Hi, next project: a soft powered glove that closes and opens the hand of someone recovering from a stroke, for home exercise. We sell it under our brand and a contract maker builds it, 30,000 a year, mid-priced. Start with the left hand, size L: hands 178 to 196 mm long and 89 to 102 mm wide, about 95 mm from knuckle to fingertip. It's for weak hands, not strong spasm. From straight, it should curl each finger through at least 140 degrees in all and the thumb through 100, hold a 0.1 kg ball with one finger, then open the relaxed hand again. Three full cycles a minute with all digits working is enough. The user or therapist must be able to choose which digits move.

People put it on with their other hand, so keep it under 200 g on the hand and let nothing hard touch the skin. The whole kit stays under 600 g. Anything that sits beside the user should fit in 160 x 120 x 60 mm, leads aside, and work from 0.8 m away. Whatever joins it to the glove will get tugged, say with 10 N. It runs on an ordinary 5 V, 2 A USB adaptor, with a USB-C socket. If someone hits stop or the plug comes out, the hand has to go slack. Please also leave a 3.5 mm jack for a sensing glove on the good hand.

The maker is a sewing and plastics shop. Two limits: they can't run TPU in hollow parts, and tooling money is short, so share shapes between fingers where you can.

## Design

**What one finger asks for**

A 0.1 kg ball at a fingertip 95 mm from the knuckle asks 0.1 x 9.81 x 0.095 = 0.093 N m. A relaxed finger and the drive on it, some 60 g at half that length, add 0.03, so I need 0.12 N m. I ask for it through the whole curl, because the hand may be held at any angle.

The joints lie about 9 mm under the skin. A 180 degree fist therefore lengthens the back of a finger by 9 x 3.14 = 28 mm, and whatever lies there must follow.

**Push and pull through one tube**

| Choice | Option | Result |
|---|---|---|
| Drive | Cords from a motor box | Cords only pull: two a digit, ten sheaths to the hand |
| | **Air bellows on the back of each digit** | Pressure curls, vacuum straightens, one tube a digit |
| Choosing digits | Five hoses and five more solenoids | Four more hoses at 25 g bring the kit to 625 g; 5 x 0.22 A more brings the current to 2.7 A. Both over the limit |
| | **One hose, five hand valves on the glove** | No extra current |
| Bellows size | 15 mm over the folds | 0.09 N m at full curl: too weak |
| | **17 mm** | 0.13 N m |
| Pressure | 60 kPa | 0.07 N m: too weak |
| | **100 kPa** | 0.13 N m |

**Torque at each digit**

The bellows is 17 mm over the folds and 10 mm at the necks, with a 0.4 mm wall. Its mean diameter is 13.1 mm, so 100 kPa pushes with 0.1 x 135 mm² = 13.5 N. The folds' own spring, about 0.25 N/mm, takes 1.2 N at full curl. The rest acts 11.25 mm above the middle of the cloth strip on the finger.

| Digit | Groups x curl | Total | Torque at full curl |
|---|---|---|---|
| Index, middle, ring | 6 x 30° | 180° | 0.13 N m |
| Little | 5 x 32° | 160° | 0.13 N m |
| Thumb | 5 x 24° | 120° | 0.14 N m |

There are no gears or bearings; the wearer's joints do that work. At the relief valve's 120 kPa the crests carry a hoop stress of 0.12 x 8.3 / 0.4 = 2.5 MPa.

Under 50 kPa of vacuum the bellows pulls with 6.7 N, less 1.5 N of spring. At 21 mm above the joint that gives 0.11 N m for opening. Each group has four folds whose crests meet at 9 mm, so vacuum ends in a straight column and can't bend a finger back beyond it. On index and ring finger that column points 18 degrees above the back of the hand; a knuckle can bend back by about 30.

**Holding the bellows on a finger that changes length**

The strip under the bellows is 1.5 mm neoprene, cut for a half-curled hand. Its middle lies 9.75 mm above the joints, so it has about 17 mm of slack on the open finger and stretches by about 13 mm over the fist.

Feet are tacked to the outside of the cloth. Those under holders and tip caps have a 0.8 mm stud that ends inside it, so only cloth and thread lie on the skin. Arched holders snap over the necks and hook under a ledge on each of their feet. At the tip, an 11.8 mm knob is buttoned through a seat that narrows to 10.2 mm. The pump's deepest vacuum pulls with 0.06 x 135 = 8 N; I estimate that the knob holds 20 N.

At the root the bellows tries to tip its bracket. A stiff heel reaches 45 mm back over the hand and bears that moment with about 4 N (0.17 / 0.045). On index and ring finger it is cranked by 18 degrees over the knuckle.

**Five valves in the width of a hand**

A 58 x 32 x 13 mm manifold takes the hose at its wrist edge and carries four valves at 16 mm pitch. The thumb's valve hangs in line with its own tube. Each plug has a 2 mm cross bore and a soft jacket with ribs 25 degrees to each side of the mouths. The port covers another 17 degrees, so a valve is shut from 42 degrees on.

A plain two-way valve would leave a resting digit its air after a stop, until the handle is turned. So each barrel has a groove, 1 mm wide and 0.7 mm deep, that leads from the digit's side of the plug past the jacket's upper hoop to the room. The digit meets the groove from 25 - 17 = 8 degrees on, and the manifold up to 42. No handle position traps air, and a resting digit lies loose.

The hoop leaves about 0.6 mm² of the groove free. Even 2 kPa drives air through it at some 50 m/s, which is 30 cm³/s. A full digit has about 20 cm³ to lose, so it is slack in about a second. Between 8 and 42 degrees the manifold leaks too, so the handle of a working digit belongs at its stop. The thumb's valve body goes in with its flat toward the manifold; the other way round, it would empty the manifold when shut and trap the thumb's air.

The handles are 23 mm long, to suit weak fingers, so two neighbours can't both lie at 90 degrees. One at its stop pushes the next back to about 50, which is still shut.

**A box that lets go**

A 2.5 L/min diaphragm pump feeds two three-port solenoids that choose pressure or vacuum. A third opens the hose to the room whenever it has no power. The stop switch cuts pump and solenoids together. The current is 0.9 + 3 x 0.22 + 0.05 = 1.61 A.

With all digits curled, the bellows, hose and manifold hold roughly 120 cm³. At 100 kPa that is 240 cm³ of free air, or 6 s at the pump's free flow of 42 cm³/s, and longer against pressure.

**Pieces for a sewing and plastics shop**

| Pieces | Material | Process and what it asks |
|---|---|---|
| Wrap, wrist and cuff straps | 3 mm loop-faced neoprene | Die-cut flat; the face itself takes the hooks |
| Backs, pockets, bands, thumb sleeve and stall, palm strap | 1.5 mm neoprene | Die-cut; 3 mm of overlock allowance on all but the palm strap |
| Wrist binding, hook patches | Elastic tape, nylon hook tape | Die-cut |
| Bellows, 5 | Plasticised PVC, 90 Shore A | Blow-moulded straight in one mould of six groups; thumb and little finger are cut off one neck sooner, where the bore is 9.2 mm, not the 9 mm that the blow pin gives the inlet; for the 8.95 mm nipple that neck must still be sized |
| 23 holders, feet, brackets, caps, nipples | ABS | Injection-moulded, brackets, caps and nipples with side cores; shared by all digits, except that two root feet are cranked |
| Manifold, floor, valve bodies, plug retainers | ABS | Injection-moulded, manifold and valve bodies with side cores; floor welded on |
| Valve plugs | ABS with a TPE jacket | Overmoulded |
| Housing | ABS | Two moulded halves, four screws |
| Labels, face panel | PET film | Die-cut |
| Pump sleeves, solenoid pads | Foam | Die-cut |
| Control board | FR4 | Surface mount |

PVC is soft enough, the shop can blow it, and it can be solvent-cemented to ABS. A 690,000-a-year holder justifies a mould with many cavities. The bellows is one piece; it is drawn in lengths, one a group, so that the curled digit can be shown.

Pump, solenoids, relief valve, sensor, hose coupling, switch and screws are bought. The hose and the glove's tubes are 4 x 6.5 mm silicone on barbs; the box uses 5 mm tube of 3 mm bore, and 2.5 at the sensor. Pump and solenoid leads end in two-way plugs. The stop switch has a three-way plug, so it can't change places with them.

**Sewing first, tall parts last**

1. Cut and sew the cloth, and tack on the low feet while the needle still has room.
2. Cement nipples, brackets and tip caps. Leak-test each bellows, cement its inlet, button its knob and snap on the holders.
3. Weld the manifold, fit the valves and push on the tubes.
4. Fill and close the box, then couple the hose.

Tubes, pump and solenoids can be replaced, the last two with new foam. A bellows can't be taken off its cemented nipple, so a split one means a new glove or a factory repair.

**Check against the brief**

| Target | Verdict |
|---|---|
| Curl 140°, thumb 100° | Met: 160° at the least, thumb 120° |
| 0.1 kg ball on one finger | To be tested: 0.13 against 0.12 N m by calculation, a thin margin; if it falls short, the bellows must grow past 17 mm |
| Open a relaxed hand | 0.11 N m calculated; to be tested |
| Three cycles a minute | To be tested; at free flow the two strokes take about 12 of the 20 s, and the time against pressure must be worked out from the pump's flow curve |
| Choose digits | Met: five valves |
| Slack at stop or power loss | Met: open digits empty through the third solenoid, resting ones through the grooves in their valves |
| 5 V, 2 A, USB-C | Met: 1.61 A |
| Under 200 g on the hand, 600 g in all | Met by estimate: 150 g; 525 g with hose and box |
| Box 160 x 120 x 60 mm | Met: 141 x 104 x 51 with socket, switch and feet |
| 0.8 m away | Met: 1 m hose |
| 10 N tug | To be tested at barbs and tacks; a hose that slips needs a clamp |
| Nothing hard on the skin | Met: the studs end 0.7 mm short of the cloth's skin side, in holes through it; the 3 mm wrap lies under root feet and manifold |
| Size L, put on with one hand | To be tested at both ends of the size; a clenched hand must be eased into the pockets |
| 3.5 mm jack | Met: locating holes on the board, opening in the housing |
| 30,000 a year, mid-priced | Processes suit the volume; not costed, so tools and pieces must be priced before release |

Weak spots to watch on first samples are the knob's hold when warm, fold life, and the 0.4 mm necks, which may dent under vacuum. The necks' collapse pressure has to be worked out; if it is below the pump's 60 kPa, they need a thicker wall. How many cycles the folds must last is a question to the buyer. The holders' snap is light, though hooks and foot enclose the neck. At full curl a full bellows lifts each neck with about 2 x 12.2 x sin 15° = 6 N; the 0.5 mm hooks must be calculated for that, and deepened if they can't bear it.

design.py (build123d, millimetres) builds the pieces and their assembly, and ends with product, the parts list, where each made piece names the folder of its shop programs. Its other words: bodies: what moves as one, the first standing still; joins: how the copies of a body hold; joints: a tree, each at 0 in the pose drawn; stops: copies that meet at the end of a range; cables: drawn only; order: each copy with the way it comes from, and how far; show: about six seconds of the product at work; stands: false if it is held, hung or bolted down; mounted: what a wall, door or bench holds; slings: cloth or cord fast to two bodies; bends: pressed aside as the other moves; yearly: how many are made in a year; spec: the ratings, loads, sizes and flows of such a product; drives: what moves each axis; tools: tool points with their payload. Part 1 of 3:

FILE: design.py
"""Pneumatic hand rehabilitation glove, left hand, size L, as worn with the fingers curled, and its pump unit."""
import math
from collections import namedtuple

from build123d import *


# The hand's frame: x toward the fingers, y toward the little finger, z out of the back of the hand.
HAND_HEIGHT, HAND_DROOP = 200, 60
HAND = Pos(0, 0, HAND_HEIGHT) * Rot(0, HAND_DROOP, 0)
DRAFT, LEAD_IN = 1, 0.3
SLOPE = math.tan(math.radians(DRAFT))
FAR = 400

# Fabric is cut flat and curved as worn. A bend starts on the line through x, y and runs along heading, reach to each side;
# a positive angle turns away from the outer face; "then" are the bends beyond it. Outlines and holes are rows of (x, y) or (x, y, corner radius).
Bend = namedtuple("Bend", "x y heading angle radius reach then", defaults=(FAR, ()))
Cloth = namedtuple("Cloth", "outline thickness bends holes", defaults=((), ()))
WRAP_T, BLUE_T, BACK_T, HOOK_T, BINDING_T, FILM_T = 3, 1.5, 1.5, 1.5, 0.5, 0.3

BELLOWS_D, NECK_D, BELLOWS_WALL = 17, 10, 0.4
GROUPS, FOLDS, VALLEY_R, FOLD_ARC = 6, 4, 0.4, 75
GROUP, GROUP_FREE, BAND, AXIS_H = 9, 15, 7, 12  # a group with its folds closed, and as blown; a neck; the bellows' centre above the skin
PITCH, RUN_IN, RIDE = GROUP_FREE + BAND, 1.1, 0.15  # each length goes on past the middle of its necks, and rides high in its seats
CREST_R = GROUP / FOLDS / 2  # the crests close on each other when the digit is straight, so vacuum makes a straight column and can't bend it backward
CURL, PIVOT = 17, 9  # each group as worn; the axes of the wearer's joints lie this far under the skin
SOCKET_L, NECK_BORE = 5, 9  # the inlet neck, which the blow pin sizes
KNOB_D, KNOB_AT, KNOB_L = 11.8, 3, 3.5  # the shut end inside the tip cap

# Clear feet are tacked to the outside of the fabric like buttons, so that only cloth and thread lie on the skin
SOLE_L, SOLE_W, SOLE_T, LEDGE_W, LEDGE_T, KEEL_T, PLATE_H = 9, 14, 1.2, 12, 1.2, 1.6, 3
NEEDLE_D, TACK_L, TACK_SINK, TACK_INSET, PEG_D, PEG_L = 1.4, 2.5, 0.5, 2.5, 2.5, 1.3
STUD_D, STUD_L = 3, 0.8  # a stud under each foot but the root feet finds a hole that is cut with the strip, and ends inside the cloth
HEEL_L, HEEL_T, HEEL_TACKS = 45, 2.2, (-39, -26)  # a root foot's stiff heel bears the actuator's moment on the back of the hand, under the tube

# Holders snap over neck and foot; root brackets and tip caps are cemented to their feet on two pegs
HOLDER_W, HOLDER_L, HOLDER_NOTCH, HOLDER_BRIDGE, SEAT_D = 16, 6, 4, 1.6, 10.6
THROAT_W, HOOK, SNAP_PLAY = 9.3, 0.5, 0.1
BRACKET_L, BRACKET_W, BRACKET_H, BRACKET_R, FRAME_WALL = 17, 14, 18, 1.5, 1.8
CAP_L, FOLD_PLAY = 10, 0.5  # bracket and cap stand off from the folds
CAP_SEAT_D = 10.2  # the cap's seat narrows to this behind the hollow knob, so that it can't shift aside and slip out under vacuum
BRACKET_PEGS, CAP_PEGS = (-13.5, -3.5), (2.5, 7.5)
NIPPLE_D, NIPPLE_FLANGE_D, NIPPLE_FLANGE_T, NIPPLE_BORE, NIPPLE_GROOVES = 10.5, 12.4, 1.2, 6.5, (7.5, 10, 12.5)
NIPPLE_SHOULDER, NIPPLE_NOSE, NIPPLE_NECK = 5.5, 6, NECK_BORE - 0.05  # a plain spigot, onto which the first neck is bonded with ABS-to-PVC solvent cement

# Digits: where the front of the root bracket lies on the flat wrap, its heading, how far the knuckle lifts it (a knuckle bends back by 30), its groups and their fullest curl
Digit = namedtuple("Digit", "x y heading lift groups most")
LIFT = 18
DIGITS = {
    "thumb": Digit(33, -78, -20.5, 0, GROUPS - 1, 24),
    "index": Digit(75, -42, -18, LIFT, GROUPS, 30),
    "middle": Digit(87.5, -13, -5, 0, GROUPS, 30),
    "ring": Digit(75, 9, 2, LIFT, GROUPS, 30),
    "little": Digit(61, 32, 7, 0, GROUPS - 1, 32),
}
FINGERS = ("index", "middle", "ring", "little")
# The back of a digit is neoprene, cut to the length of the half-curled hand: it stretches over the fist and slackens on the open hand.
# A long or a short strip is butted, in a flat zigzag seam, to a tip that all digits share; its end rolls down over the fingertip and shuts the pocket.
BACK_W, LAP_REAR, LAP_FRONT, FINGERTIP, NOSE_R, NOSE_TURN = 28, -10.5, -0.5, 7.5, 7, 75  # width with both allowances, lap on the wrap, length past the last neck, the roll
TIP_GROUPS, BUTT_TURN, BUTT_FLAT = 2, 4.5, 1  # the butt lies so many degrees behind the middle of a neck, and is flat for so many to each side
# Pockets and bands are drawn as they are cut: the overlock turns SEAM of each edge outward, and as much of the strip, so they are worn that much shallower
# Round the inside, between the seams, that leaves 71 in the bands, 76 in the pockets and 75 to 80 on the thumb
SEAM, POCKET_W, MOUTH_TURN, MOUTH_SLANT, SLIT_TURN, SLIT_W, SLIT_R, SLIT_H = 3, 23, 7.5, 1, 13, 3, 1.4, 14
POCKET_DEPTH, TIP_DEPTH, THUMB_DEPTH = 20 + SEAM, 18 + SEAM, 22 + SEAM  # the thumb has a black sleeve round its shaft and a blue stall on its tip
ROOT_TAB_W, ROOT_TAB_L, ROOT_TAB_R = 18, 22, 10

# Hand wrap: the bends round the hand, thumb side and little finger side. It narrows to 195 round at the wrist, and the straps draw it in to 170
INDEX_SIDE, THUMB_SIDE, THUMB_PALM = Bend(52, -21.5, -95, 16, 7), Bend(0, -31, -108, 62, 25), Bend(36, -93, -119, 108, 11)
LITTLE_SIDE, HAND_EDGE = Bend(44, 18.5, 90, 12, 5), Bend(42, 42, 106, 76, 11)
WRIST_EDGE = [(-33.5, 50), (-31, 42), (-25.5, 22), (-24, 10), (-24, -10), (-27, -23), (-30.5, -31), (-34.5, -38.5), (-39, -46), (-46, -55), (-58, -73), (-76, -100)]
PALM_EDGE = [(-24, -149, 10), (12, -154, 6), (37, -110, 30)]  # under the thumb
WEB_EDGE = [(47, -64, 20), (62, -50.5)]
OUTER_EDGE = [(38, 62), (32, 75, 6)]
BINDING_W = 7

# Straps
WRIST_STRAP_W, WRIST_STRAP_AT, WRIST_STRAP_L, WRIST_STRAP_R, WRIST_STRAP_LAP = 42, 12, 104, 10, 13
CUFF_STRAP_W, CUFF_STRAP_AT = 20, -20
PALM_STRAP_W, PALM_STRAP_R, TAB_AT, TAB_HEADING, TAB_L, PALM_STRAP_L = 27, 7, (40, -52), -33, 22, 122
WEB_SKEW, WEB_R = 12, 5
CRESCENT_IN, CRESCENT_OUT = [(35, 0, 3), (49, 21, 10), (71, 21, 10), (76, -2, 10)], [(76, 34, 20), (43, 34, 15)]  # the strap curves round the thumb
CRESCENT_FROM, CRESCENT_TO, STRAP_SEAM = 35, 97, ((46, 27), (72, 27))
PATCH_L, PATCH_W, PATCH_AT, BOX_L, BOX_W = 24, 17, 69, 15, 13  # hook tape holds 0.08 N/mm2 in shear: 33 N a patch, against 10 N in a strap
THREAD_D, STITCH_L, STITCH_W, HEM_W, OVERLOCK_D = 0.4, 3, 1.6, 2.5, 1.2

# Air lines: silicone tube on barbs for a 4 mm bore
TUBE_D, TUBE_BORE, BARB_L, BARB_D, BARB_CREST, BARB_TIP, BARB_BORE, BARB_CONE = 6.5, 4, 7, 4.2, 5, 3.9, 2, 3.5
LOOP_WAY = [(-55, -21, 6), (-61, -32, -3), (-51, -49, -18), (-37, -56, -25)]
HOSE_WAY = [(-23, 16, 247), (-36, 12, 248), (-64, -7, 236), (-85, -38, 203), (-91, -80, 152), (-77, -118, 98), (-38, -148, 43), (-12, -185, 11), (-24, -212, 4.5)]
COIL_AT, COIL_R, COIL_TURNS, COIL_LOW, COIL_RISE = (-66, -268), 38, 2, 4, 7  # the slack of the 1 m hose, coiled on the floor

# Manifold
MANIFOLD_L, MANIFOLD_W, MANIFOLD_H, MANIFOLD_WALL, MANIFOLD_R, MANIFOLD_FRONT_R = 32, 58, 13, 2, 8, 1
PORT_H, PORT_L, REAR_PORT_Y, LABEL_MARGIN = 6.5, 11.6, 17, 1.2
FLOOR_T, FLOOR_LEDGE, STAY_L, STAY_T, STAYS = 2, 0.9, 12, 1.5, (-17, 0, 17)
RIDGE_W, RIDGE_H = 0.6, 0.35  # energy directors, drawn as moulded: the floor sinks by their height as it is welded
MOUNT_REAR, MOUNT_STEP, MOUNT_FRONT, MOUNT_W, MOUNT_H, MOUNT_PEGS = -23.5, -16.5, -2, 30, 2, (-20, -6)  # the manifold's foot
SIDE_LABEL_L, SIDE_LABEL_H = 20, 8

# Hand valves, measured from where plug and air way cross
VALVE_PITCH, VALVE_AT, THUMB_VALVE_AT = 16, 5, -41
BARREL_D, BARREL_LOW, BARREL_HIGH, PLUG_D, COLLAR_D, COLLAR_L, FLAT_W = 9.5, 5.5, 6.5, 6, 5.2, 7, 7
HANDLE_L, HANDLE_W, HANDLE_LOW, HANDLE_HIGH, HUB_D, HUB_BLEND = 23, 4, 10.5, 14.5, 8.4, 3  # short enough to pass the next hub by 0.3
DIMPLE_D, STOP_W, STOP_H, VALVE_TURN = 3.6, 30, 2.5, 90
VALVE_SHUT, VALVE_ASIDE = 70, 50  # neighbouring handles are shut side by side at the first angle; one that is turned to its stop pushes the next back to the second
# A soft jacket on the plug fills 79% of its room and touches the barrel only with its ribs, which seal it and hold it where it is set;
# the ribs stand close beside the cross bore, so that a valve is shut from 42 degrees on and stays shut when its handle is pushed aside
SEAL_T, SEAL_SQUEEZE, SEAL_SKIN, SEAL_HIGH, PLUG_PLAY = 1, 0.2, 0.6, 3.4, 0.25
SEAL_RIB_ROOT, SEAL_RIB_TIP, SEAL_HOOP_Z, SEAL_RIB_TURN = 1.1, 0.3, 2.5, 25
# A groove up the barrel's bore, at every angle of the handle between the ribs on the digit's side, opens the digit to the room from 8 degrees on, so that no angle traps its air
BLEED_TURN, BLEED_W, BLEED_DEPTH, BLEED_MOUTH = -45, 20, 0.7, 1
RETAINER_D, RETAINER_T, TAIL_BORE, TAIL_L = 8, 1.2, 2.2, 2.5

# Pump unit, on the floor beside the wearer
CASE_W, CASE_L, CASE_R, CASE_WALL, BASE_H, LID_H, LIP_H, LIP_PLAY, FOOT_H = 104, 138, 16, 2.5, 33, 10, 1.5, 0.25, 3
UNIT = Pos(-182, -156, FOOT_H) * Rot(0, 0, 47)
PILLARS = [(x, y) for x in (-28, 28) for y in (-56, 56)]
FEET = [(x, y) for x in (-41, 41) for y in (-56, 56)]
BOARD_W, BOARD_L, BOARD_T, BOARD_R, BOARD_Y, BOARD_HOLE = 98, 44, 1.6, 2, -28, 2.7
BOARD_HOLES = [(-36, -18), (36, -18), (-36, 18), (36, 18)]
KEYS, KEY_Y, KEY_HOLE, KEY_H = (-24, -8, 8, 24), -16, 14, 9.5  # the plungers of the tact switches end 0.2 under the film, which flexes over the holes
DISPLAY_Y, DISPLAY_W, DISPLAY_L = 7, 22, 18
USB_Y, USB_W, USB_H, JACK_Y, JACK_W, JACK_H, PLUG_SINK = 0, 13.6, 5.4, 0, 9.4, 6.8, 2.2  # for a USB-C grip of 12.35 x 6.5 and a 3.5 jack's grip of 8
JACK_X, JACK_PEGS, JACK_PEG_D = -41, (-4.78, 2.23), 1.5  # the locating pegs of a PJ-320D jack
PANEL_W, PANEL_L, PANEL_T, PANEL_R, PANEL_SINK = 92, 126, 0.15, 10, 0.3
RAIL_Y, RAIL_Z, RAIL_D, RAIL_H, STUB_L, STUB_D, STUB_BORE, LINE_D, LINE_BORE = -33, 11.5, 11, 6, 6, 3.6, 2, 5, 3
RAIL_TURNS = {"pressure": 0, "sensor": 60, "feed": 120, "vacuum": 180, "relief": 270}
PUMP_Y, PUMP_Z, PUMP_D, PUMP_HEAD_L, MOTOR_D, MOTOR_BOSS, PUMP_L, PUMP_PORT_X = 6, 19.5, 27, 25, 24.4, 2, 53, 6.5
SLEEVE_T, SLEEVE_L, MOTOR_SLEEVE_L, PAD_T, RIB_T = 2, 22, 10, 1.5, 1.2
HEAD_CRADLES, MOTOR_CRADLE, FIN_L, FIN_T, FIN_TOP, FIN_PLAY = (12, 25), 46, 12, 1.6, 14, 0.5  # a fin at each end of the pump stops it in a fall
SOLENOID_X, SOLENOID_HEAD, SOLENOID_COIL, SOLENOID_W, SOLENOID_H, VENT_AT = 18, 9, 18, 13, 15, (-30, 18)
RELIEF_D, RELIEF_L, SENSOR_W, SENSOR_H, SENSOR_AT = 9, 12, 7, 3.5, (42, 10.5)
SENSOR_NOZZLE_D, SENSOR_NOZZLE_BORE, SENSOR_LINE_BORE = 3, 1.2, 2.5  # the XGZP6859D's plain nozzle stretches its tube by a fifth
SOCKET_X, SOCKET_Z, SOCKET_THREAD, SOCKET_IN, SOCKET_OUT, SOCKET_D, PROBE_D, HOSE_PLUG_L = -13, 22, 8, 10.5, 3, 13, 5, 10
# The sensor's and the socket's tubes are over 90 long, so that their ends are pushed on with room for the fingers
SENSOR_WAY, FEED_WAY = [(13, -10, 6.5), (22, 5.5, 6.5), (32.5, 7, 7.5), (41.5, -0.5, 7.5), (42, -13.5, 12)], [(-13, -10, 6.5), (-23, 0, 7.5)]
SOCKET_WAY = [(-29.5, 17.5, 33), (-28, 6, 34), (-21, -8, 25)]
PILLAR_D, PILLAR_BORE, CASE_SCREW, CASE_PILOT, POST_D, POST_CORE, BOARD_PILOT, BOARD_PILOT_L = 9, 6, 3.2, 2.3, 5, 2.4, 1.75, 6.5
LEAD_PLUGS = {"vent": -44, "vacuum": -26, "pump": -17, "stop": 17, "pressure": 26}  # JST PH sockets along the board's rear edge
LEAD_PITCH, COIL_WAYS, STOP_WAYS = 2, 2, 3  # the stop lead takes the outer ways of a wider plug, so it can't change places with a coil's lead
ROCKER_AT, ROCKER_L, ROCKER_W, ROCKER_WINDOW = (33, 26), 19.2, 12.9, 3  # cut-out for a 21 x 15 rocker switch, which is pressed down toward the feet
VENT_L, VENT_W, TERMINAL_X, TERMINAL_Z, WIRE_D = 16, 2, 5, 8, 1.2
VENTS = [(x, y) for x in (-33, 33) for y in range(-2, 23, 6)]


# ---------------------------------------------------------------- fabric

def allowance(bend, thickness):
    return math.radians(abs(bend.angle)) * (bend.radius + thickness / 2)


def start(bend):
    return Pos(bend.x, bend.y) * Rot(0, 0, bend.heading)


def swing(bend, thickness, part=1):
    """Carries the flat beyond a bend, or part of the way through it, to where it lies as worn."""
    centre = -bend.radius - thickness if bend.angle > 0 else bend.radius
    turn = Pos(0, 0, centre) * Rot(0, bend.angle * part, 0) * Pos(-allowance(bend, thickness) * part, 0, -centre)
    return start(bend) * turn * start(bend).inverse()


def onto(flat, target, radius, thickness):
    """The bend that brings cloth from the plane flat into the plane target."""
    normal = Plane(flat.inverse() * target).z_dir
    angle, heading = math.acos(normal.Z), math.atan2(normal.Y, normal.X)
    corner = normal.dot((flat.inverse() * target).position) / math.sin(angle)
    at = corner - (radius + thickness) * math.tan(angle / 2)
    return Bend(at * math.cos(heading), at * math.sin(heading), math.degrees(heading), math.degrees(angle), radius)


def xy(place):
    return place.position.X, place.position.Y


def oblong(x0, x1, width, r0=0, r1=0, y=0):
    return [(x0, y - width / 2, r0), (x1, y - width / 2, r1), (x1, y + width / 2, r1), (x0, y + width / 2, r0)]


def pattern(outline, holes=()):
    """The flat pattern as a face."""
    with BuildSketch() as sketch:
        Polygon(*[corner[:2] for corner in outline], align=None)
        for x, y, *radius in outline:
            if any(radius):
                fillet(sketch.vertices().sort_by_distance((x, y, 0))[0], radius[0])
        for hole in holes:
            add(pattern(hole), mode=Mode.SUBTRACT)
    return sketch.sketch


def drape(flat, thickness, bends, low, high, at=Location()):
    """The flats and curves of a pattern, as the layer from low to high on cloth of that thickness."""
    def zone(bend, begin):
        corners = [(begin, -bend.reach), (FAR, -bend.reach), (FAR, bend.reach), (begin, bend.reach)]
        return start(bend) * Face(Wire.make_polygon(corners))

    solids = []
    for bend in bends:
        width, sections = allowance(bend, thickness), []
        steps = round(max(3, abs(bend.angle) / 11, width / 2.5))
        for k in range(steps + 1):
            ruling = start(bend) * Edge.make_line((width * k / steps, -bend.reach), (width * k / steps, bend.reach))
            ends = [Vector(v) for edge in flat.intersect(ruling) for v in edge.vertices()]
            ends.sort(key=lambda p: p.dot(ruling.tangent_at(0)))
            corners = [p + Vector(0, 0, z) for p, z in ((ends[0], low), (ends[-1], low), (ends[-1], high), (ends[0], high))]
            sections.append(at * swing(bend, thickness, k / steps) * Wire.make_polygon(corners))
        beyond = Sketch(flat.intersect(zone(bend, width)).faces())
        solids += [Solid.make_loft(sections), *drape(beyond, thickness, bend.then, low, high, at * swing(bend, thickness))]
        flat = Sketch(flat.cut(zone(bend, 0)).faces())
    return solids + [at * Pos(0, 0, low) * Solid.extrude(face, (0, 0, high - low)) for face in flat.faces()]


def worn(cloth, layer=None):
    """A piece of cloth as worn, its outer face at z = 0; with layer, a tape of that thickness lying on it."""
    low, high = (0, layer) if layer else (-cloth.thickness, 0)
    solids = drape(pattern(cloth.outline, cloth.holes), cloth.thickness, cloth.bends, low, high)
    with BuildPart() as part:
        add(solids)
    return part.part


def on_cloth(cloth, bends, at):
    """Carries a point of a flat pattern to where it lies as worn."""
    for bend in bends:
        past = (start(bend).inverse() * Pos(at)).position
        if past.X > 0 and abs(past.Y) < bend.reach:
            part = past.X / allowance(bend, cloth.thickness)
            return swing(bend, cloth.thickness, min(part, 1)) * on_cloth(cloth, bend.then if part > 1 else (), at)
    return Location()


def root_flat(name):
    digit = DIGITS[name]
    return Pos(digit.x, digit.y) * Rot(0, 0, digit.heading)


def root_tab(name):
    """The tongue of the wrap that rides up on a knuckle."""
    digit = DIGITS[name]
    return Bend(*xy(root_flat(name) * Pos(-ROOT_TAB_L, 0)), digit.heading, -digit.lift, ROOT_TAB_R, ROOT_TAB_W / 2 + 0.1)


def tab_outline(name):
    back, half = -ROOT_TAB_L - 1, ROOT_TAB_W / 2
    return [xy(root_flat(name) * Pos(x, y)) for x, y in ((back, -half), (LAP_FRONT, -half), (LAP_FRONT, half), (back, half))]


ON_INDEX = swing(INDEX_SIDE, WRAP_T)
ON_THUMB = ON_INDEX * swing(THUMB_SIDE, WRAP_T)
ON_PALM = ON_THUMB * swing(THUMB_PALM, WRAP_T)
ON_LITTLE = swing(LITTLE_SIDE, WRAP_T)
ON_EDGE = ON_LITTLE * swing(HAND_EDGE, WRAP_T)
FACETS = {"thumb": ON_THUMB, "index": ON_INDEX, "middle": Location(), "ring": Location(), "little": ON_LITTLE}
ROOTS = {name: facet * swing(root_tab(name), WRAP_T) * root_flat(name) for name, facet in FACETS.items()}
ROUND_THUMB = THUMB_SIDE._replace(then=(THUMB_PALM,))

WRAP = Cloth(
    [*WRIST_EDGE, *PALM_EDGE, *[(*corner, 10) for corner in tab_outline("thumb")[1:3]], *WEB_EDGE, *[corner for name in FINGERS for corner in tab_outline(name)], *OUTER_EDGE],
    WRAP_T,
    (root_tab("ring"), INDEX_SIDE._replace(then=(root_tab("index"), ROUND_THUMB)), LITTLE_SIDE._replace(then=(HAND_EDGE,))))


def inset(edge, distance):
    """The line that runs at a distance inside an edge."""
    ways = [(Vector(*edge[min(k + 1, len(edge) - 1)]) - Vector(*edge[max(k - 1, 0)])).normalized() for k in range(len(edge))]
    return [(x - way.Y * distance, y + way.X * distance) for (x, y), way in zip(edge, ways)]


BOUND_EDGE = WRIST_EDGE[1:]
BINDING = Cloth([*BOUND_EDGE, *inset(BOUND_EDGE, BINDING_W)[::-1]], WRAP_T, (INDEX_SIDE._replace(then=(ROUND_THUMB,)), LITTLE_SIDE._replace(then=(HAND_EDGE,))))

# Wrist strap and cuff strap are sewn to the edge of the hand and hook onto the palm flap.
EDGE_FLAT = ON_EDGE * start(HAND_EDGE) * Pos(allowance(HAND_EDGE, WRAP_T), 0, WRAP_T)
STRAP_PLANE = ON_PALM * Pos(0, 0, HOOK_T + WRAP_T)
UNDER_PALM = onto(EDGE_FLAT, STRAP_PLANE, WRIST_STRAP_R, WRAP_T)
STRAP_BEND = Bend(WRIST_STRAP_LAP, 0, 0, UNDER_PALM.angle, WRIST_STRAP_R)
WRIST_PLACE, CUFF_PLACE = (EDGE_FLAT * start(UNDER_PALM) * Pos(-WRIST_STRAP_LAP, HAND_EDGE.x - x) for x in (WRIST_STRAP_AT, CUFF_STRAP_AT))
WRIST_STRAP, CUFF_STRAP = (Cloth(oblong(0, WRIST_STRAP_L, width, 2, width / 2 - 1), WRAP_T, (STRAP_BEND,)) for width in (WRIST_STRAP_W, CUFF_STRAP_W))
WRIST_PATCHES = [strap * swing(STRAP_BEND, WRAP_T) * Pos(PATCH_AT, y, -WRAP_T) for strap, y in ((WRIST_PLACE, -PATCH_W / 2 - 0.2), (WRIST_PLACE, PATCH_W / 2 + 0.2), (CUFF_PLACE, 0))]

# The palm strap hooks onto the back of the hand, goes down between thumb and index finger and is sewn to the palm flap.
TAB_PART = (start(THUMB_SIDE).inverse() * Pos(*TAB_AT)).position.X / allowance(THUMB_SIDE, WRAP_T)
TAB = ON_INDEX * swing(THUMB_SIDE, WRAP_T, TAB_PART) * Pos(*TAB_AT, HOOK_T + BLUE_T) * Rot(0, 0, TAB_HEADING)
OVER_WEB = Bend(TAB_L, 0, WEB_SKEW, 90, WEB_R)
UNDER_WEB = onto(TAB * swing(OVER_WEB, BLUE_T), ON_PALM * Pos(0, 0, BLUE_T), PALM_STRAP_R, BLUE_T)
TAB_EDGE = PALM_STRAP_W / 2
PALM_STRAP = Cloth([(0, -TAB_EDGE, 7), (CRESCENT_FROM, -TAB_EDGE, 0.5), *CRESCENT_IN, (CRESCENT_TO, -TAB_EDGE, 10), (PALM_STRAP_L, -TAB_EDGE, 10), (PALM_STRAP_L, TAB_EDGE, 10),
                    (CRESCENT_TO, TAB_EDGE, 10), *CRESCENT_OUT, (CRESCENT_FROM - WEB_R, TAB_EDGE, 2), (0, TAB_EDGE, 7)], BLUE_T, (OVER_WEB._replace(then=(UNDER_WEB,)),))
PALM_END = TAB * swing(OVER_WEB, BLUE_T) * swing(UNDER_WEB, BLUE_T)
TAB_PATCH = TAB * Pos(TAB_L / 2 - 0.5, 0, -BLUE_T) * Rot(0, 0, 90)
HOOK_PATCH = Cloth(oblong(-PATCH_L / 2, PATCH_L / 2, PATCH_W, 2, 2), HOOK_T)


SKIN_R = PIVOT + (GROUP + BAND) / 2 / math.tan(math.radians(CURL / 2))  # the back of the half-curled digit


def on_skin(turn):
    """The place on the back of a digit that lies so many degrees past the middle of a neck."""
    return Pos(0, 0, -SKIN_R) * Rot(0, turn, 0) * Pos(0, 0, SKIN_R)


def curve(x, turn):
    return Bend(x, 0, 0, turn, SKIN_R)


NOSE = Bend(FINGERTIP, 0, 0, NOSE_TURN, NOSE_R)
NOSE_PLACES = [Pos(0, 0, BACK_T) * swing(NOSE, BACK_T, k / 4) * Pos(FINGERTIP + allowance(NOSE, BACK_T) * k / 4, 0, -BACK_T) for k in range(5)]  # round the inside of the roll
NOSE_L = (TIP_DEPTH + NOSE_PLACES[-1].position.Z) / math.sin(math.radians(NOSE_TURN))  # from the roll down to the palm side of a pocket
BUTT_L = SKIN_R * math.tan(math.radians(BUTT_FLAT))


def strip(edge, bend, studs):
    """A symmetric strip from one of its edges, with a hole for each stud."""
    holes = [oblong(x - STUD_D / 2 - 0.1, x + STUD_D / 2 + 0.1, STUD_D + 0.2, STUD_D / 2, STUD_D / 2) for x in studs]
    return Cloth([*[(x, -y, *radius) for x, y, *radius in edge], *edge[::-1]], BACK_T, (bend,), holes)


def backing(groups, wide_at, blend):
    """The strip on the back of a digit, from its lap on the wrap to its tip; it has its full width from wide_at on."""
    first, necks = FOLD_PLAY - BAND / 2, groups - TIP_GROUPS
    bend = curve(first, necks * CURL - BUTT_TURN - BUTT_FLAT)
    edge = [(LAP_REAR, ROOT_TAB_W / 2), (first + wide_at, BACK_W / 2, blend), (first + allowance(bend, BACK_T) + BUTT_L, BACK_W / 2)]
    return strip(edge, bend, [first + allowance(curve(0, k * CURL), BACK_T) for k in range(1, necks)])


def tip_backing():
    """The back of a pocket, alike on all five digits."""
    turns = [BUTT_TURN - BUTT_FLAT + k * CURL for k in range(TIP_GROUPS + 1)]
    *studs, last = (allowance(curve(0, turn), BACK_T) for turn in turns)
    nose = NOSE._replace(x=last + FINGERTIP)
    end = nose.x + allowance(NOSE, BACK_T) + NOSE_L + (BACK_W - POCKET_W) / 2
    return strip([(-BUTT_L, BACK_W / 2), (end, BACK_W / 2, BACK_W / 2 - 1)], curve(0, turns[-1])._replace(then=(nose,)), [*studs, last + FOLD_PLAY + (CAP_L - BAND) / 2])


LONG_BACKING, SHORT_BACKING, TIP_BACKING = backing(GROUPS, PITCH, 100), backing(GROUPS - 1, GROUP, 30), tip_backing()


def punched(cloth):
    with BuildPart() as part:
        add(worn(cloth._replace(holes=())))
        for hole in map(pattern, cloth.holes):
            extrude(on_cloth(cloth, cloth.bends, hole.face().center()) * hole, 2 * BACK_T, both=True, mode=Mode.SUBTRACT)
    return part.part


Trough = namedtuple("Trough", "place cloth slit")


def under(place, x, depth):
    return (place * Pos(x, 0, -depth)).position


def trough(groups, depth, shut=False, slit=False):
    """Cloth that hangs under so many groups and their necks, from just behind the first neck. If shut, it ends against the roll of the tip backing.
    A slit under the first group opens as the digit straightens."""
    first, last, steps = -MOUTH_TURN, groups * CURL + (0 if shut else MOUTH_TURN), 4 * (groups + 1)
    seam = [on_skin(first + (last - first) * k / steps) for k in range(steps + 1)]
    end = [*[under(seam[-1] * place, 0, 0) for place in NOSE_PLACES], under(seam[-1] * NOSE_PLACES[-1], NOSE_L, 0)] if shut else [under(seam[-1], -MOUTH_SLANT, depth)]
    corners = [under(seam[0], MOUTH_SLANT, depth), *[place.position for place in seam], *end]
    along = (corners[-1] - corners[0]).normalized()
    palm = Plane(corners[0], x_dir=along, z_dir=Vector(along.Z, 0, -along.X))
    side = [(p.X, -p.Z) for p in map(palm.to_local_coords, corners)]
    radius, middle = POCKET_W / 2, (POCKET_W - BLUE_T) / 2
    quarter = middle * math.pi / 2
    marks = [(middle * a, radius - middle * math.cos(a)) for a in (k * math.pi / 16 for k in range(9))]  # round the bottom: way in the flat, height
    half = []
    for (x0, h0), (x1, h1) in zip(side, side[1:]):
        crossed = [(x0 + (x1 - x0) * (h - h0) / (h1 - h0), u) for u, h in marks if min(h0, h1) < h < max(h0, h1)]
        half += (crossed if h1 > h0 else crossed[::-1]) + [(x1, quarter + h1 - radius)] * (h1 > radius)
    outline = [*[(x, quarter - u) for x, u in half], *[(x, quarter + u) for x, u in half[-2:0:-1]]]
    slit = slit and palm.to_local_coords(under(on_skin(SLIT_TURN), 0, depth - SLIT_H / 2)).X
    holes = [oblong(slit - SLIT_W / 2, slit + SLIT_W / 2, 2 * (quarter + SLIT_H - radius), SLIT_R, SLIT_R, quarter)] if slit else []
    return Trough(palm.location * Pos(0, -radius, -radius) * Rot(90, 0, 0), Cloth(outline, BLUE_T, (Bend(0, 0, 90, 180, radius - BLUE_T),), holes), slit)


FINGER_POCKET, FINGER_BAND, LITTLE_BAND = trough(TIP_GROUPS, POCKET_DEPTH, shut=True, slit=True), trough(1, POCKET_DEPTH), trough(0, POCKET_DEPTH)
THUMB_STALL, THUMB_SLEEVE = trough(1, THUMB_DEPTH, shut=True), trough(2, THUMB_DEPTH, slit=True)
SLEEVE_LIP = sorted(((x, y) for x, y in THUMB_SLEEVE.cloth.outline if x > THUMB_SLEEVE.slit + SLIT_W and -1 < y < math.pi * (POCKET_W - BLUE_T) / 2 + 1), key=lambda p: p[1])


def hung(piece):
    with BuildPart() as part:
        add(worn(piece.cloth._replace(holes=())))
        if piece.slit:
            with BuildSketch():
                with Locations((piece.slit, POCKET_W / 2)):
                    RectangleRounded(SLIT_W, 2 * SLIT_H, SLIT_R)
            extrude(amount=2 * BACK_W, both=True, mode=Mode.SUBTRACT)
    return part.part


def make_hand_wrap():
    return worn(WRAP)


def make_wrist_binding():
    return worn(BINDING, BINDING_T)


def make_wrist_strap():
    return worn(WRIST_STRAP)


def make_cuff_strap():
    return worn(CUFF_STRAP)


def make_palm_strap():
    return worn(PALM_STRAP)


def make_hook_patch():
    return worn(HOOK_PATCH)


def make_long_backing():
    return punched(LONG_BACKING)


def make_short_backing():
    return punched(SHORT_BACKING)


def make_tip_backing():
    return punched(TIP_BACKING)


def make_finger_pocket():
    return hung(FINGER_POCKET)


def make_finger_band():
    return hung(FINGER_BAND)


def make_little_band():
    return hung(LITTLE_BAND)


def make_thumb_stall():
    return hung(THUMB_STALL)


def make_thumb_sleeve():
    return hung(THUMB_SLEEVE)


# ---------------------------------------------------------------- actuators

def ring(place, diameter):
    return Face(Wire.make_circle(diameter / 2, Plane(place * Pos(0, 0, AXIS_H) * Rot(0, 90, 0))))


def rounding(k, wall=0):
    """Rear, middle and front of the arc of a crest (odd k) or a valley, from its middle; the first and last valley run out into the necks."""
    radius, top = (CREST_R - wall, BELLOWS_D / 2) if k % 2 else (-VALLEY_R - wall, NECK_D / 2)
    first, last = -(k > 0), int(k < 2 * FOLDS)
    turns = [math.radians(FOLD_ARC * part) for part in (first, (first + last) / 2, last)]
    return [(abs(radius) * math.sin(turn), top - wall - radius * (1 - math.cos(turn))) for turn in turns]


def blown(wall=0, lead=0):
    """The outside of a whole bellows, straight as it is blown, with its inlet neck longer by lead; with wall, the room inside it."""
    knob = [(KNOB_AT, NECK_D), (KNOB_AT + 0.5, KNOB_D), (KNOB_AT + 1.5, KNOB_D), (KNOB_AT + KNOB_L - wall, NECK_BORE)]
    end, inlet = GROUPS * PITCH - BAND, -SOCKET_L - lead
    with BuildPart() as part:
        with BuildSketch():
            with BuildLine():
                row = [(end + knob[-1][0], 0), (inlet, 0), *([(inlet, NECK_BORE / 2), (-1, NECK_BORE / 2)] if wall else [(inlet, NECK_D / 2)])]
                for group in range(GROUPS):
                    for k in range(2 * FOLDS + 1):
                        arc = [(group * PITCH + GROUP_FREE * k / (2 * FOLDS) + x, r) for x, r in rounding(k, wall)]
                        Polyline(*row, arc[0])
                        ThreePointArc(*arc)
                        row = [arc[-1]]
                Polyline(*row, *[(end + x, d / 2 - wall) for x, d in knob], (end + knob[-1][0], 0))
            make_face()
        revolve(axis=Axis.X)
    return part.part


def bellows_length(group):
    """The length of the whole bellows that holds this group."""
    middle, reach = group * PITCH + GROUP_FREE / 2, PITCH / 2 + RUN_IN
    with BuildPart() as part:
        add(blown())
        add(blown(BELLOWS_WALL, 1), mode=Mode.SUBTRACT)
        if group > 0:
            split(bisect_by=Plane.YZ.offset(middle - reach), keep=Keep.TOP)
        if group < GROUPS - 1:
            split(bisect_by=Plane.YZ.offset(middle + reach), keep=Keep.BOTTOM)
    return part.part


BELLOWS_GROUP = {"Bellows root": 0, "Bellows middle": 1, "Bellows tip": GROUPS - 1}


def make_bellows_root():
    return bellows_length(BELLOWS_GROUP["Bellows root"])


def make_bellows_middle():
    return bellows_length(BELLOWS_GROUP["Bellows middle"])


def make_bellows_tip():
    return bellows_length(BELLOWS_GROUP["Bellows tip"])


DOWN, UP = (Align.CENTER, Align.CENTER, Align.MAX), (Align.CENTER, Align.CENTER, Align.MIN)
SOLE_TOP = BACK_T + SOLE_T
LEDGE_TOP = SOLE_TOP + LEDGE_T


def block(x0, x1, width, z0, z1, y=0):
    return Solid.make_box(x1 - x0, width, z1 - z0, Plane((x0, y - width / 2, z0)))


def tacks(places, top):
    """The room for bar tacks: two needle holes each, and a groove that sinks the thread."""
    with BuildPart() as part:
        with BuildSketch(Plane.XY.offset(top)):
            with Locations(*places):
                SlotCenterToCenter(TACK_L, NEEDLE_D)
        extrude(amount=-TACK_SINK)
        with Locations(*[(x + side * TACK_L / 2, y, top) for x, y in places for side in (-1, 1)]):
            Cylinder(NEEDLE_D / 2, top, align=DOWN)
    return part.part


def plate_holes(pegs, width, top):
    """At each peg a hole for it, with its lead-in, and a tack to each side."""
    with BuildPart() as part:
        with Locations(*[(x, 0, top) for x in pegs]):
            Cylinder(PEG_D / 2 + 0.025, top, align=DOWN)
            Cone(PEG_D / 2 + 0.025, PEG_D / 2 + LEAD_IN, LEAD_IN, align=DOWN)
        add(tacks([(x, side * (width / 2 - TACK_INSET)) for x in pegs for side in (-1, 1)], top))
    return part.part


def pegs(xs, z):
    with BuildPart() as part:
        with Locations(*[(x, 0, z + 0.5) for x in xs]):
            Cylinder(PEG_D / 2, PEG_L + 0.5, align=DOWN)
        chamfer(part.edges().group_by(Axis.Z)[0], LEAD_IN)
    return part.part


def stud(x):
    return Solid.make_cone(STUD_D / 2 - LEAD_IN / 2, STUD_D / 2, STUD_L, Plane((x, 0, BACK_T - STUD_L)))


def make_holder_foot():
    """A sole with a ledge for the holder's hooks and a keel under the neck of the bellows."""
    with BuildPart() as part:
        with BuildSketch(Plane.XY.offset(BACK_T)):
            RectangleRounded(SOLE_L, SOLE_W, 0.5)
            with Locations(*[(0, side * (LEDGE_W - HOOK - SNAP_PLAY)) for side in (-1, 1)]):
                RectangleRounded(HOLDER_L + 2 * SNAP_PLAY, LEDGE_W, SNAP_PLAY, mode=Mode.SUBTRACT)
        extrude(amount=SOLE_T)
        with BuildSketch(Plane.XY.offset(SOLE_TOP)):
            Rectangle(HOLDER_L - 1, LEDGE_W)
        extrude(amount=LEDGE_T)
        with BuildSketch(Plane.XY.offset(LEDGE_TOP)):
            Rectangle(HOLDER_L - 1, KEEL_T)
        extrude(amount=AXIS_H - SEAT_D / 2 - LEDGE_TOP, taper=DRAFT)
        add(stud(0))
        add(tacks([(0, side * LEDGE_W / 4) for side in (-1, 1)], LEDGE_TOP), mode=Mode.SUBTRACT)
    return part.part


def heel_plane(lift):
    """The body of the wrap, seen from a root that the knuckle lifts."""
    return swing(Bend(-ROOT_TAB_L, 0, 0, -lift, ROOT_TAB_R), WRAP_T).inverse()


def root_foot(lift):
    """Its toe lies on the backing strip, and its heel reaches back to where the straps hold the wrap on the hand."""
    heel, crank = heel_plane(lift), -ROOT_TAB_L + allowance(Bend(0, 0, 0, lift, ROOT_TAB_R), WRAP_T)
    step = LAP_REAR - 0.5
    rear = [(p.X, p.Z) for p in (under(heel, x, -z) for x, z in ((-ROOT_TAB_L - 1, PLATE_H), (-HEEL_L, HEEL_T), (-HEEL_L, 0), (-ROOT_TAB_L - 0.1, 0)))]
    with BuildPart() as part:
        with BuildSketch(Plane.XZ):
            Polygon((crank, 0), (step, 0), (step, BACK_T), (0, BACK_T), (0, PLATE_H), (crank, PLATE_H), *rear, align=None)
        extrude(amount=SOLE_W / 2, both=True)
        with BuildSketch():
            add(pattern(oblong(rear[1][0] + 1, 1, SOLE_W, SOLE_W / 2 - 1)))
        extrude(amount=HEEL_L, both=True, mode=Mode.INTERSECT)
        add(plate_holes(BRACKET_PEGS, SOLE_W, PLATE_H), mode=Mode.SUBTRACT)
        with Locations(*[(x + side * TACK_L / 2, 0) for x in HEEL_TACKS for side in (-1, 1)]):
            Cylinder(NEEDLE_D / 2, HEEL_L, mode=Mode.SUBTRACT)
    return part.part


def make_root_foot():
    return root_foot(0)


def make_knuckle_foot():
    return root_foot(LIFT)


def make_tip_foot():
    with BuildPart() as part:
        add(block(0, CAP_L, SOLE_W, BACK_T, PLATE_H))
        add(stud(CAP_L / 2))
        add(plate_holes(CAP_PEGS, SOLE_W, PLATE_H), mode=Mode.SUBTRACT)
    return part.part


def arch(low):
    with BuildSketch(Plane.YZ) as sketch:
        with Locations((0, AXIS_H)):
            Rectangle(HOLDER_W, AXIS_H - low, align=(Align.CENTER, Align.MAX))
            Circle(HOLDER_W / 2)
    return sketch.sketch


def make_holder():
    """An arch over a neck of the bellows; it springs open at the notch in its crown, and its legs hook under the foot's ledge."""
    low, catch, leg = BACK_T + SNAP_PLAY, SOLE_TOP - SNAP_PLAY / 2, LEDGE_W / 2 + SNAP_PLAY
    side = [(leg + LEAD_IN, low), (LEDGE_W / 2 - HOOK, catch - 0.2), (LEDGE_W / 2 - HOOK, catch), (leg, catch), (leg, LEDGE_TOP + 0.5), (THROAT_W / 2, AXIS_H - SEAT_D / 4), (THROAT_W / 2, AXIS_H)]
    with BuildPart() as part:
        extrude(arch(low), HOLDER_L / 2, both=True)
        with BuildSketch(Plane.YZ):
            Polygon(*side, *[(-y, z) for y, z in side[::-1]], align=None)
            with Locations((0, AXIS_H)):
                Circle(SEAT_D / 2)
            with Locations((0, AXIS_H + SEAT_D / 2 + HOLDER_BRIDGE)):
                RectangleRounded(HOLDER_NOTCH, HOLDER_NOTCH, 1, align=(Align.CENTER, Align.MIN))
        extrude(amount=HOLDER_L, both=True, mode=Mode.SUBTRACT)
    return part.part


def side_frame(x0, x1, z0, z1, radius):
    with BuildSketch(Plane.XZ) as sketch:
        with Locations(((x0 + x1) / 2, (z0 + z1) / 2)):
            RectangleRounded(x1 - x0, z1 - z0, radius)
    return sketch.sketch


def make_root_bracket():
    """A square frame, open at both sides, that takes the thrust of the bellows."""
    top = PLATE_H + BRACKET_H
    with BuildPart() as part:
        extrude(side_frame(-BRACKET_L, 0, PLATE_H, top, BRACKET_R), BRACKET_W / 2, both=True, taper=DRAFT / 1.5)
        window = side_frame(FRAME_WALL - BRACKET_L, -FRAME_WALL, PLATE_H + FRAME_WALL, top - FRAME_WALL, 1)
        extrude(window, BRACKET_W / 2, both=True, taper=-DRAFT / 1.5, mode=Mode.SUBTRACT)
        extrude(ring(Pos(-BRACKET_L / 2, 0), SEAT_D), BRACKET_L, both=True, mode=Mode.SUBTRACT)
        add(pegs(BRACKET_PEGS, PLATE_H))
    return part.part


def cap_seat(lead=1):
    """The tapered seat that leads the knob through the tip cap's rear wall; with a long lead, the core that forms it."""
    end = FRAME_WALL + 0.5
    section = lathed([(-lead, 0), (-lead, SEAT_D), (0, SEAT_D), (FRAME_WALL, CAP_SEAT_D), (end, CAP_SEAT_D), (end, 0)])
    return Pos(0, 0, AXIS_H) * Solid.revolve(section, 360, Axis.X)


def make_tip_cap():
    """An arched frame; the knob of the bellows is pinched and buttoned through its rear wall."""
    top = AXIS_H + HOLDER_W / 2
    with BuildPart() as part:
        extrude(side_frame(0, CAP_L, PLATE_H, top + 0.2, 1), HOLDER_W / 2, both=True, taper=DRAFT / 1.5)
        extrude(arch(0), CAP_L + 1, both=True, mode=Mode.INTERSECT)
        window = side_frame(FRAME_WALL, CAP_L - FRAME_WALL, PLATE_H + FRAME_WALL, top - FRAME_WALL, 1)
        extrude(window, HOLDER_W / 2, both=True, taper=-DRAFT / 1.5, mode=Mode.SUBTRACT)
        add(cap_seat(), mode=Mode.SUBTRACT)
        add(pegs(CAP_PEGS, PLATE_H))
    return part.part


def lathed(points):
    """Half a section through a round piece along x, from (x, diameter)."""
    return Face(Wire.make_polygon([(x, d / 2) for x, d in points]))


def barb(root, way=1):
    """The outside of a barb for tube of 4 mm bore, from its root to its tip."""
    return [(root + way * x, d) for x, d in ((0, BARB_D), (BARB_L - BARB_CONE, BARB_D), (BARB_L - BARB_CONE, BARB_CREST), (BARB_L, BARB_TIP))]


def air_way(tip, way, depth, lead=0):
    """The drafted bore that runs in from the tip of a barb; with lead, the core that forms it."""
    ends = [(tip + way * x, BARB_BORE + 1.2 * x * SLOPE) for x in (-depth, lead)]
    return Solid.revolve(lathed([(ends[0][0], 0), *ends, (ends[1][0], 0)]), 360, Axis.X)


NIPPLE_ROOT = -BRACKET_L - NIPPLE_FLANGE_T


def make_inlet_nipple():
    """Runs through the root bracket, from the tube's barb into the first neck of the bellows."""
    nose, lean = NIPPLE_NOSE - NIPPLE_SHOULDER, NIPPLE_D / 2 * SLOPE
    grooves = [(-x + step, d) for x in NIPPLE_GROOVES[::-1] for step, d in ((-0.7, NIPPLE_D), (-0.4, NIPPLE_D - 1), (0.4, NIPPLE_D - 1), (0.7, NIPPLE_D))]
    with BuildPart() as part:
        revolve(lathed([*barb(NIPPLE_ROOT, -1)[::-1], (NIPPLE_ROOT + lean, NIPPLE_FLANGE_D), (-BRACKET_L - lean / 2, NIPPLE_FLANGE_D), (-BRACKET_L, NIPPLE_D), *grooves,
                        (-NIPPLE_SHOULDER - lean, NIPPLE_D), (-NIPPLE_SHOULDER, NIPPLE_NECK), (nose - LEAD_IN, NIPPLE_NECK), (nose, NIPPLE_NECK - 2 * LEAD_IN), (nose, NIPPLE_BORE),
                        (1 - BRACKET_L, NIPPLE_BORE - 0.5), (-BRACKET_L, BARB_BORE), (NIPPLE_ROOT - BARB_L, BARB_BORE + 0.2)]), Axis.X)
    return part.part


# ---------------------------------------------------------------- manifold and valves

def manifold_outline(inward=0):
    corners = oblong(inward - MANIFOLD_L, -inward, MANIFOLD_W - 2 * inward, MANIFOLD_R - inward, max(MANIFOLD_FRONT_R - inward / 2, 0.5))
    return pattern(corners)


VALVE_YS = [(k - 1.5) * VALVE_PITCH for k in range(4)]
REAR_ROOT = -MANIFOLD_L - 1


def make_manifold():
    """One chamber: the hose and the thumb loop at the wrist edge, four valves in the knuckle edge."""
    with BuildPart() as part:
        extrude(Pos(0, 0, PORT_H) * manifold_outline(), PORT_H, both=True, taper=DRAFT)
        fillet(part.edges().group_by(Axis.Z)[-1], 0.7)
        extrude(manifold_outline(MANIFOLD_WALL), MANIFOLD_H - MANIFOLD_WALL, dir=(0, 0, 1), taper=DRAFT, mode=Mode.SUBTRACT)
        extrude(manifold_outline(MANIFOLD_WALL - FLOOR_LEDGE), FLOOR_T + RIDGE_H, dir=(0, 0, 1), mode=Mode.SUBTRACT)
        with BuildSketch(Plane.XY.offset(MANIFOLD_H - MANIFOLD_WALL)):  # stays that the floor is welded to: they halve its span
            with Locations(*[(-MANIFOLD_L / 2, y) for y in STAYS]):
                SlotOverall(STAY_L, STAY_T, rotation=90)
        extrude(amount=FLOOR_T + RIDGE_H + MANIFOLD_WALL - MANIFOLD_H, taper=DRAFT)
        for y in (-REAR_PORT_Y, REAR_PORT_Y):
            axis, outside = Axis((0, y, PORT_H), (1, 0, 0)), [(1 - MANIFOLD_L, 0), (1 - MANIFOLD_L, TUBE_D), (REAR_ROOT, TUBE_D), *barb(REAR_ROOT, -1), (REAR_ROOT - BARB_L, 0)]
            revolve(Pos(axis.position) * lathed(outside), axis)
            add(Pos(axis.position) * air_way(REAR_ROOT - BARB_L, -1, PORT_L), mode=Mode.SUBTRACT)
        with Locations(*[Pos(0, y, PORT_H) * Rot(0, 90, 0) for y in VALVE_YS]):
            Cylinder(COLLAR_D / 2 + 0.025, 2 * MANIFOLD_WALL + 2, mode=Mode.SUBTRACT)
    return part.part


def make_manifold_floor():
    """Welded along a ridge round its rim and one under each stay; its pegs go into the manifold's foot."""
    crest, lean = MANIFOLD_WALL - FLOOR_LEDGE / 2, math.degrees(math.atan((RIDGE_W - 0.1) / 2 / RIDGE_H))
    with BuildPart() as part:
        extrude(Pos(0, 0, FLOOR_T) * manifold_outline(crest - RIDGE_W / 2), RIDGE_H, dir=(0, 0, 1), taper=lean)
        extrude(Pos(0, 0, FLOOR_T + RIDGE_H) * manifold_outline(crest + 0.05), RIDGE_H, dir=(0, 0, -1), taper=lean, mode=Mode.SUBTRACT)
        with BuildSketch(Plane.XY.offset(FLOOR_T)):
            with Locations(*[(-MANIFOLD_L / 2, y) for y in STAYS]):
                Rectangle(RIDGE_W, STAY_L - STAY_T)
        extrude(amount=RIDGE_H, taper=lean)
        extrude(manifold_outline(MANIFOLD_WALL - FLOOR_LEDGE + 0.05), FLOOR_T, dir=(0, 0, 1))
        add(pegs(MOUNT_PEGS, 0))
    return part.part


def make_manifold_foot():
    """Tacked to the wrap at its four corners; its rear is stepped over the binding."""
    with BuildPart() as part:
        extrude(Pos(0, 0, BINDING_T) * pattern(oblong(MOUNT_REAR, MOUNT_FRONT, MOUNT_W, 2, 2)), MOUNT_H - BINDING_T, dir=(0, 0, 1))
        extrude(pattern(oblong(MOUNT_STEP, MOUNT_FRONT, MOUNT_W, 0, 2)), BINDING_T, dir=(0, 0, 1))
        add(plate_holes(MOUNT_PEGS, MOUNT_W, MOUNT_H), mode=Mode.SUBTRACT)
    return part.part


TOP_LABEL = Cloth(oblong(LABEL_MARGIN - MANIFOLD_L, -LABEL_MARGIN, MANIFOLD_W - 2 * LABEL_MARGIN, MANIFOLD_R - LABEL_MARGIN, 0.5), FILM_T)
SIDE_LABEL = Cloth(oblong(-SIDE_LABEL_L / 2, SIDE_LABEL_L / 2, SIDE_LABEL_H, 2.5, 2.5), FILM_T)


def make_top_label():
    return worn(TOP_LABEL)


def make_side_label():
    return worn(SIDE_LABEL)


def upright(points):
    """Half a section through a round piece along z, from (diameter, z)."""
    return Face(Wire.make_polygon([(d / 2, 0, z) for d, z in points]))


def sector(first, last, section):
    """Part of a ring round the plug, between two angles."""
    return Solid.revolve(Rot(0, 0, first) * upright(section), last - first, Axis.Z)


def taper(z, more=0):
    """The diameter and height of a place on the barrel's drafted bore, or on a cone that much wider."""
    return PLUG_D + more + 2 * z * SLOPE, z


TAIL_Z, CORE = -BARREL_LOW - PLUG_PLAY, 2 * (SEAL_SQUEEZE - SEAL_T)

SEAT = [(0, -BARREL_LOW), taper(-BARREL_LOW), taper(BARREL_HIGH - LEAD_IN), taper(BARREL_HIGH, 2 * LEAD_IN), (0, BARREL_HIGH)]
NOTCH = [(PLUG_D - 1, BARREL_HIGH - STOP_H), (2 * COLLAR_L, BARREL_HIGH - STOP_H), (2 * COLLAR_L, BARREL_HIGH), (PLUG_D - 1, BARREL_HIGH)]
BLEED = [(PLUG_D - 1, 0), taper(0, 2 * BLEED_DEPTH), taper(BARREL_HIGH - BLEED_MOUTH, 2 * BLEED_DEPTH),
         (2 * COLLAR_L, BARREL_HIGH - BLEED_MOUTH), (2 * COLLAR_L, BARREL_HIGH), (PLUG_D - 1, BARREL_HIGH)]
STEM = [taper(TAIL_Z, CORE), taper(SEAL_HIGH, CORE), taper(SEAL_HIGH, -PLUG_PLAY), taper(BARREL_HIGH + PLUG_PLAY, -PLUG_PLAY)]


def make_valve_body():
    """A barrel between two barbs; its flat is cemented to the manifold, and two notches in its rim give the plug a quarter turn.
    A groove up its bore, past the jacket's upper hoop, opens a shut digit to the room."""
    with BuildPart() as part:
        with BuildSketch() as waist:
            Circle(BARREL_D / 2)
            Rectangle(VALVE_AT - 0.05, FLAT_W, align=(Align.MAX, Align.CENTER))
        extrude(waist.sketch, BARREL_HIGH, taper=DRAFT)
        extrude(waist.sketch, -BARREL_LOW, taper=DRAFT)
        for way in (-1, 1):
            revolve(lathed([(0, 0), (0, COLLAR_D), (way * COLLAR_L, COLLAR_D), *barb(way * COLLAR_L, way), (way * (COLLAR_L + BARB_L), 0)]), Axis.X)
        add([air_way(way * (COLLAR_L + BARB_L), way, PORT_L) for way in (-1, 1)], mode=Mode.SUBTRACT)
        revolve(upright(SEAT), Axis.Z, mode=Mode.SUBTRACT)
        add([sector(turn - STOP_W / 2, turn + VALVE_TURN + STOP_W / 2, NOTCH) for turn in (0, 180)], mode=Mode.SUBTRACT)
        add(sector(BLEED_TURN - BLEED_W / 2, BLEED_TURN + BLEED_W / 2, BLEED), mode=Mode.SUBTRACT)
    return part.part


def make_valve_plug():
    """The white wing handle and its stem, with a cross bore and a stop tooth under each wing."""
    low, hollow, shoulder = BARREL_HIGH - STOP_H + PLUG_PLAY, TAIL_Z + TAIL_L + 0.5, BARREL_HIGH + PLUG_PLAY
    outline = [(0, hollow), (TAIL_BORE, hollow), (TAIL_BORE, TAIL_Z), *STEM, (HUB_D - 0.2, shoulder), (HUB_D, HANDLE_LOW), (0, HANDLE_LOW)]
    tooth = [(PLUG_D - 1, low), (BARREL_D - 0.3, low), (BARREL_D - 0.1, HANDLE_LOW), (PLUG_D - 1, HANDLE_LOW)]
    with BuildPart() as part:
        revolve(upright(outline), Axis.Z)
        with BuildSketch(Plane.XY.offset(HANDLE_LOW)) as handle:
            RectangleRounded(HANDLE_L, HANDLE_W, 1.6)
            Circle(HUB_D / 2 + 0.05)
            fillet(handle.vertices().sort_by_distance((0, 0, 0))[:4], HUB_BLEND)
        wings = extrude(amount=HANDLE_HIGH - HANDLE_LOW, taper=2 * DRAFT, mode=Mode.PRIVATE)
        add(wings.solid().fillet(0.6, wings.edges().group_by(Axis.Z)[-1]))
        add([sector(turn + 0.5 - STOP_W / 2, turn + STOP_W / 2 - 0.5, tooth) for turn in (0, 180)])
        with Locations((0, 0, HANDLE_HIGH)):
            Cone(DIMPLE_D / 2 - 0.3, DIMPLE_D / 2 + 0.3, HANDLE_HIGH - SEAL_HIGH - 1, align=DOWN, mode=Mode.SUBTRACT)
        Cylinder(BARB_BORE / 2, 2 * PLUG_D, rotation=(0, 90, 0), mode=Mode.SUBTRACT)
    return part.part


def make_plug_seal():
    """The jacket moulded onto the stem, drawn as it is before the barrel squeezes it: a hoop above and below the ports, and between them a rib on each side of both mouths."""
    low, skin, crest = LEAD_IN - BARREL_LOW, CORE + 2 * SEAL_SKIN, 2 * SEAL_SQUEEZE
    rib = [(-SEAL_RIB_ROOT / 2, skin), (-SEAL_RIB_TIP / 2, crest), (SEAL_RIB_TIP / 2, crest), (SEAL_RIB_ROOT / 2, skin)]
    hoops = [taper(z + off, more) for z in (-SEAL_HOOP_Z, SEAL_HOOP_Z) for off, more in rib]
    with BuildPart() as part:
        revolve(upright([taper(low, CORE), taper(low, skin), *hoops, taper(SEAL_HIGH, skin), taper(SEAL_HIGH, CORE)]), Axis.Z)
        ends = [Wire.make_polygon([(taper(z, more - 0.02 if more > 0 else more - 0.2)[0] / 2, off * (1 if more > 0 else 1.2), z) for off, more in rib]) for z in (-SEAL_HOOP_Z, SEAL_HOOP_Z)]
        add([Rot(0, 0, mouth + side * SEAL_RIB_TURN) * Solid.make_loft(ends, ruled=True) for mouth in (0, 180) for side in (-1, 1)])
        Cylinder(BARB_BORE / 2, 2 * PLUG_D, rotation=(0, 90, 0), mode=Mode.SUBTRACT)
    return part.part


def make_plug_retainer():
    pin = TAIL_BORE - 0.05
    with BuildPart() as part:
        revolve(upright([(0, -RETAINER_T), (RETAINER_D - 0.8, -RETAINER_T), (RETAINER_D, 0.4 - RETAINER_T), (RETAINER_D, 0), (pin, 0), (pin, TAIL_L - 0.4), (pin - 0.6, TAIL_L), (0, TAIL_L)]), Axis.Z)
    return part.part


MANIFOLD = Pos(0, 0, MOUNT_H)
VALVES = {"thumb": ROOTS["thumb"] * Pos(THUMB_VALVE_AT, 0, AXIS_H),
          **{name: MANIFOLD * Pos(VALVE_AT, y, PORT_H) for name, y in zip(FINGERS, VALVE_YS)}}
TURNED = Rot(0, 0, 180)


def biarc(a, leaving, b, arriving):
    """Two tangent arcs from a to b."""
    chord, both = b - a, leaving + arriving
    if chord.normalized().dot(both) > 2 - 1e-8:
        return [Edge.make_line(a, b)]
    leg = chord.dot(chord) / (chord.dot(both) + math.sqrt(chord.dot(both) ** 2 + 2 * (1 - leaving.dot(arriving)) * chord.dot(chord)))
    middle = (a + b + (leaving - arriving) * leg) / 2
    return [Edge.make_tangent_arc(a, leaving, middle), Edge.make_tangent_arc(middle, (b - arriving * leg - middle).normalized(), b)]


def tube(first, last, way=(), cuff=BARB_L, outside=TUBE_D, bore=TUBE_BORE, swell=0.7):
    """A length of tube between two barbs, each given by the place of its root with x toward its tip; it swells over the crests."""
    a, b = Plane(first), Plane(last)
    points = [a.origin + a.x_dir * cuff, *map(Vector, way), b.origin + b.x_dir * cuff]
    turns = [((q - p).normalized() + (r - q).normalized()).normalized() for p, q, r in zip(points, points[1:], points[2:])]
    ways = [a.x_dir, *turns, -b.x_dir]
    arcs = [arc for k in range(len(points) - 1) for arc in biarc(points[k], ways[k], points[k + 1], ways[k + 1])]
    path = Wire([Edge.make_line(a.origin, points[0]), *arcs, Edge.make_line(points[-1], b.origin)])
    mouth = Plane(a.origin, x_dir=a.y_dir, z_dir=a.x_dir)
    bulge = [(0.5, outside - 0.1), (cuff - BARB_CONE - 0.5, outside + swell), (cuff - BARB_CONE + 0.5, outside + swell), (cuff - 0.2, outside - 0.1)]
    with BuildPart() as part:
        sweep(Face(Wire.make_circle(outside / 2, mouth), [Wire.make_circle(bore / 2, mouth)]), path)
        for place in (first, last) if swell else ():
            add(place * Solid.revolve(lathed(bulge), 360, Axis.X))
    return part.part


def branch(name):
    return tube(VALVES[name] * Pos(COLLAR_L, 0), ROOTS[name] * Pos(NIPPLE_ROOT, 0, AXIS_H) * TURNED)


def make_thumb_tube():
    return branch("thumb")


def make_index_tube():
    return branch("index")


def make_middle_tube():
    return branch("middle")


def make_ring_tube():
    return branch("ring")


def make_little_tube():
    return branch("little")


def make_thumb_loop():
    return tube(MANIFOLD * Pos(REAR_ROOT, -REAR_PORT_Y, PORT_H) * TURNED, VALVES["thumb"] * TURNED * Pos(COLLAR_L, 0), LOOP_WAY)


SOCKET = Pos(SOCKET_X, (BASE_H - SOCKET_Z) * SLOPE - CASE_L / 2, SOCKET_Z) * Rot(DRAFT, 0, -90)
HOSE_START = HAND * MANIFOLD * Pos(REAR_ROOT, REAR_PORT_Y, PORT_H) * TURNED
HOSE_END = UNIT * SOCKET * Pos(SOCKET_OUT + HOSE_PLUG_L, 0)


def make_supply_hose():
    coil = [(Pos(*COIL_AT, COIL_LOW + COIL_RISE * k / 4) * Rot(0, 0, 90 * k) * Pos(0, COIL_R)).position for k in range(4 * COIL_TURNS + 1)]
    return tube(HOSE_START, HOSE_END, [*HOSE_WAY, *coil, coil[-1] + Vector(TUBE_D - COIL_R, 0, 3)])
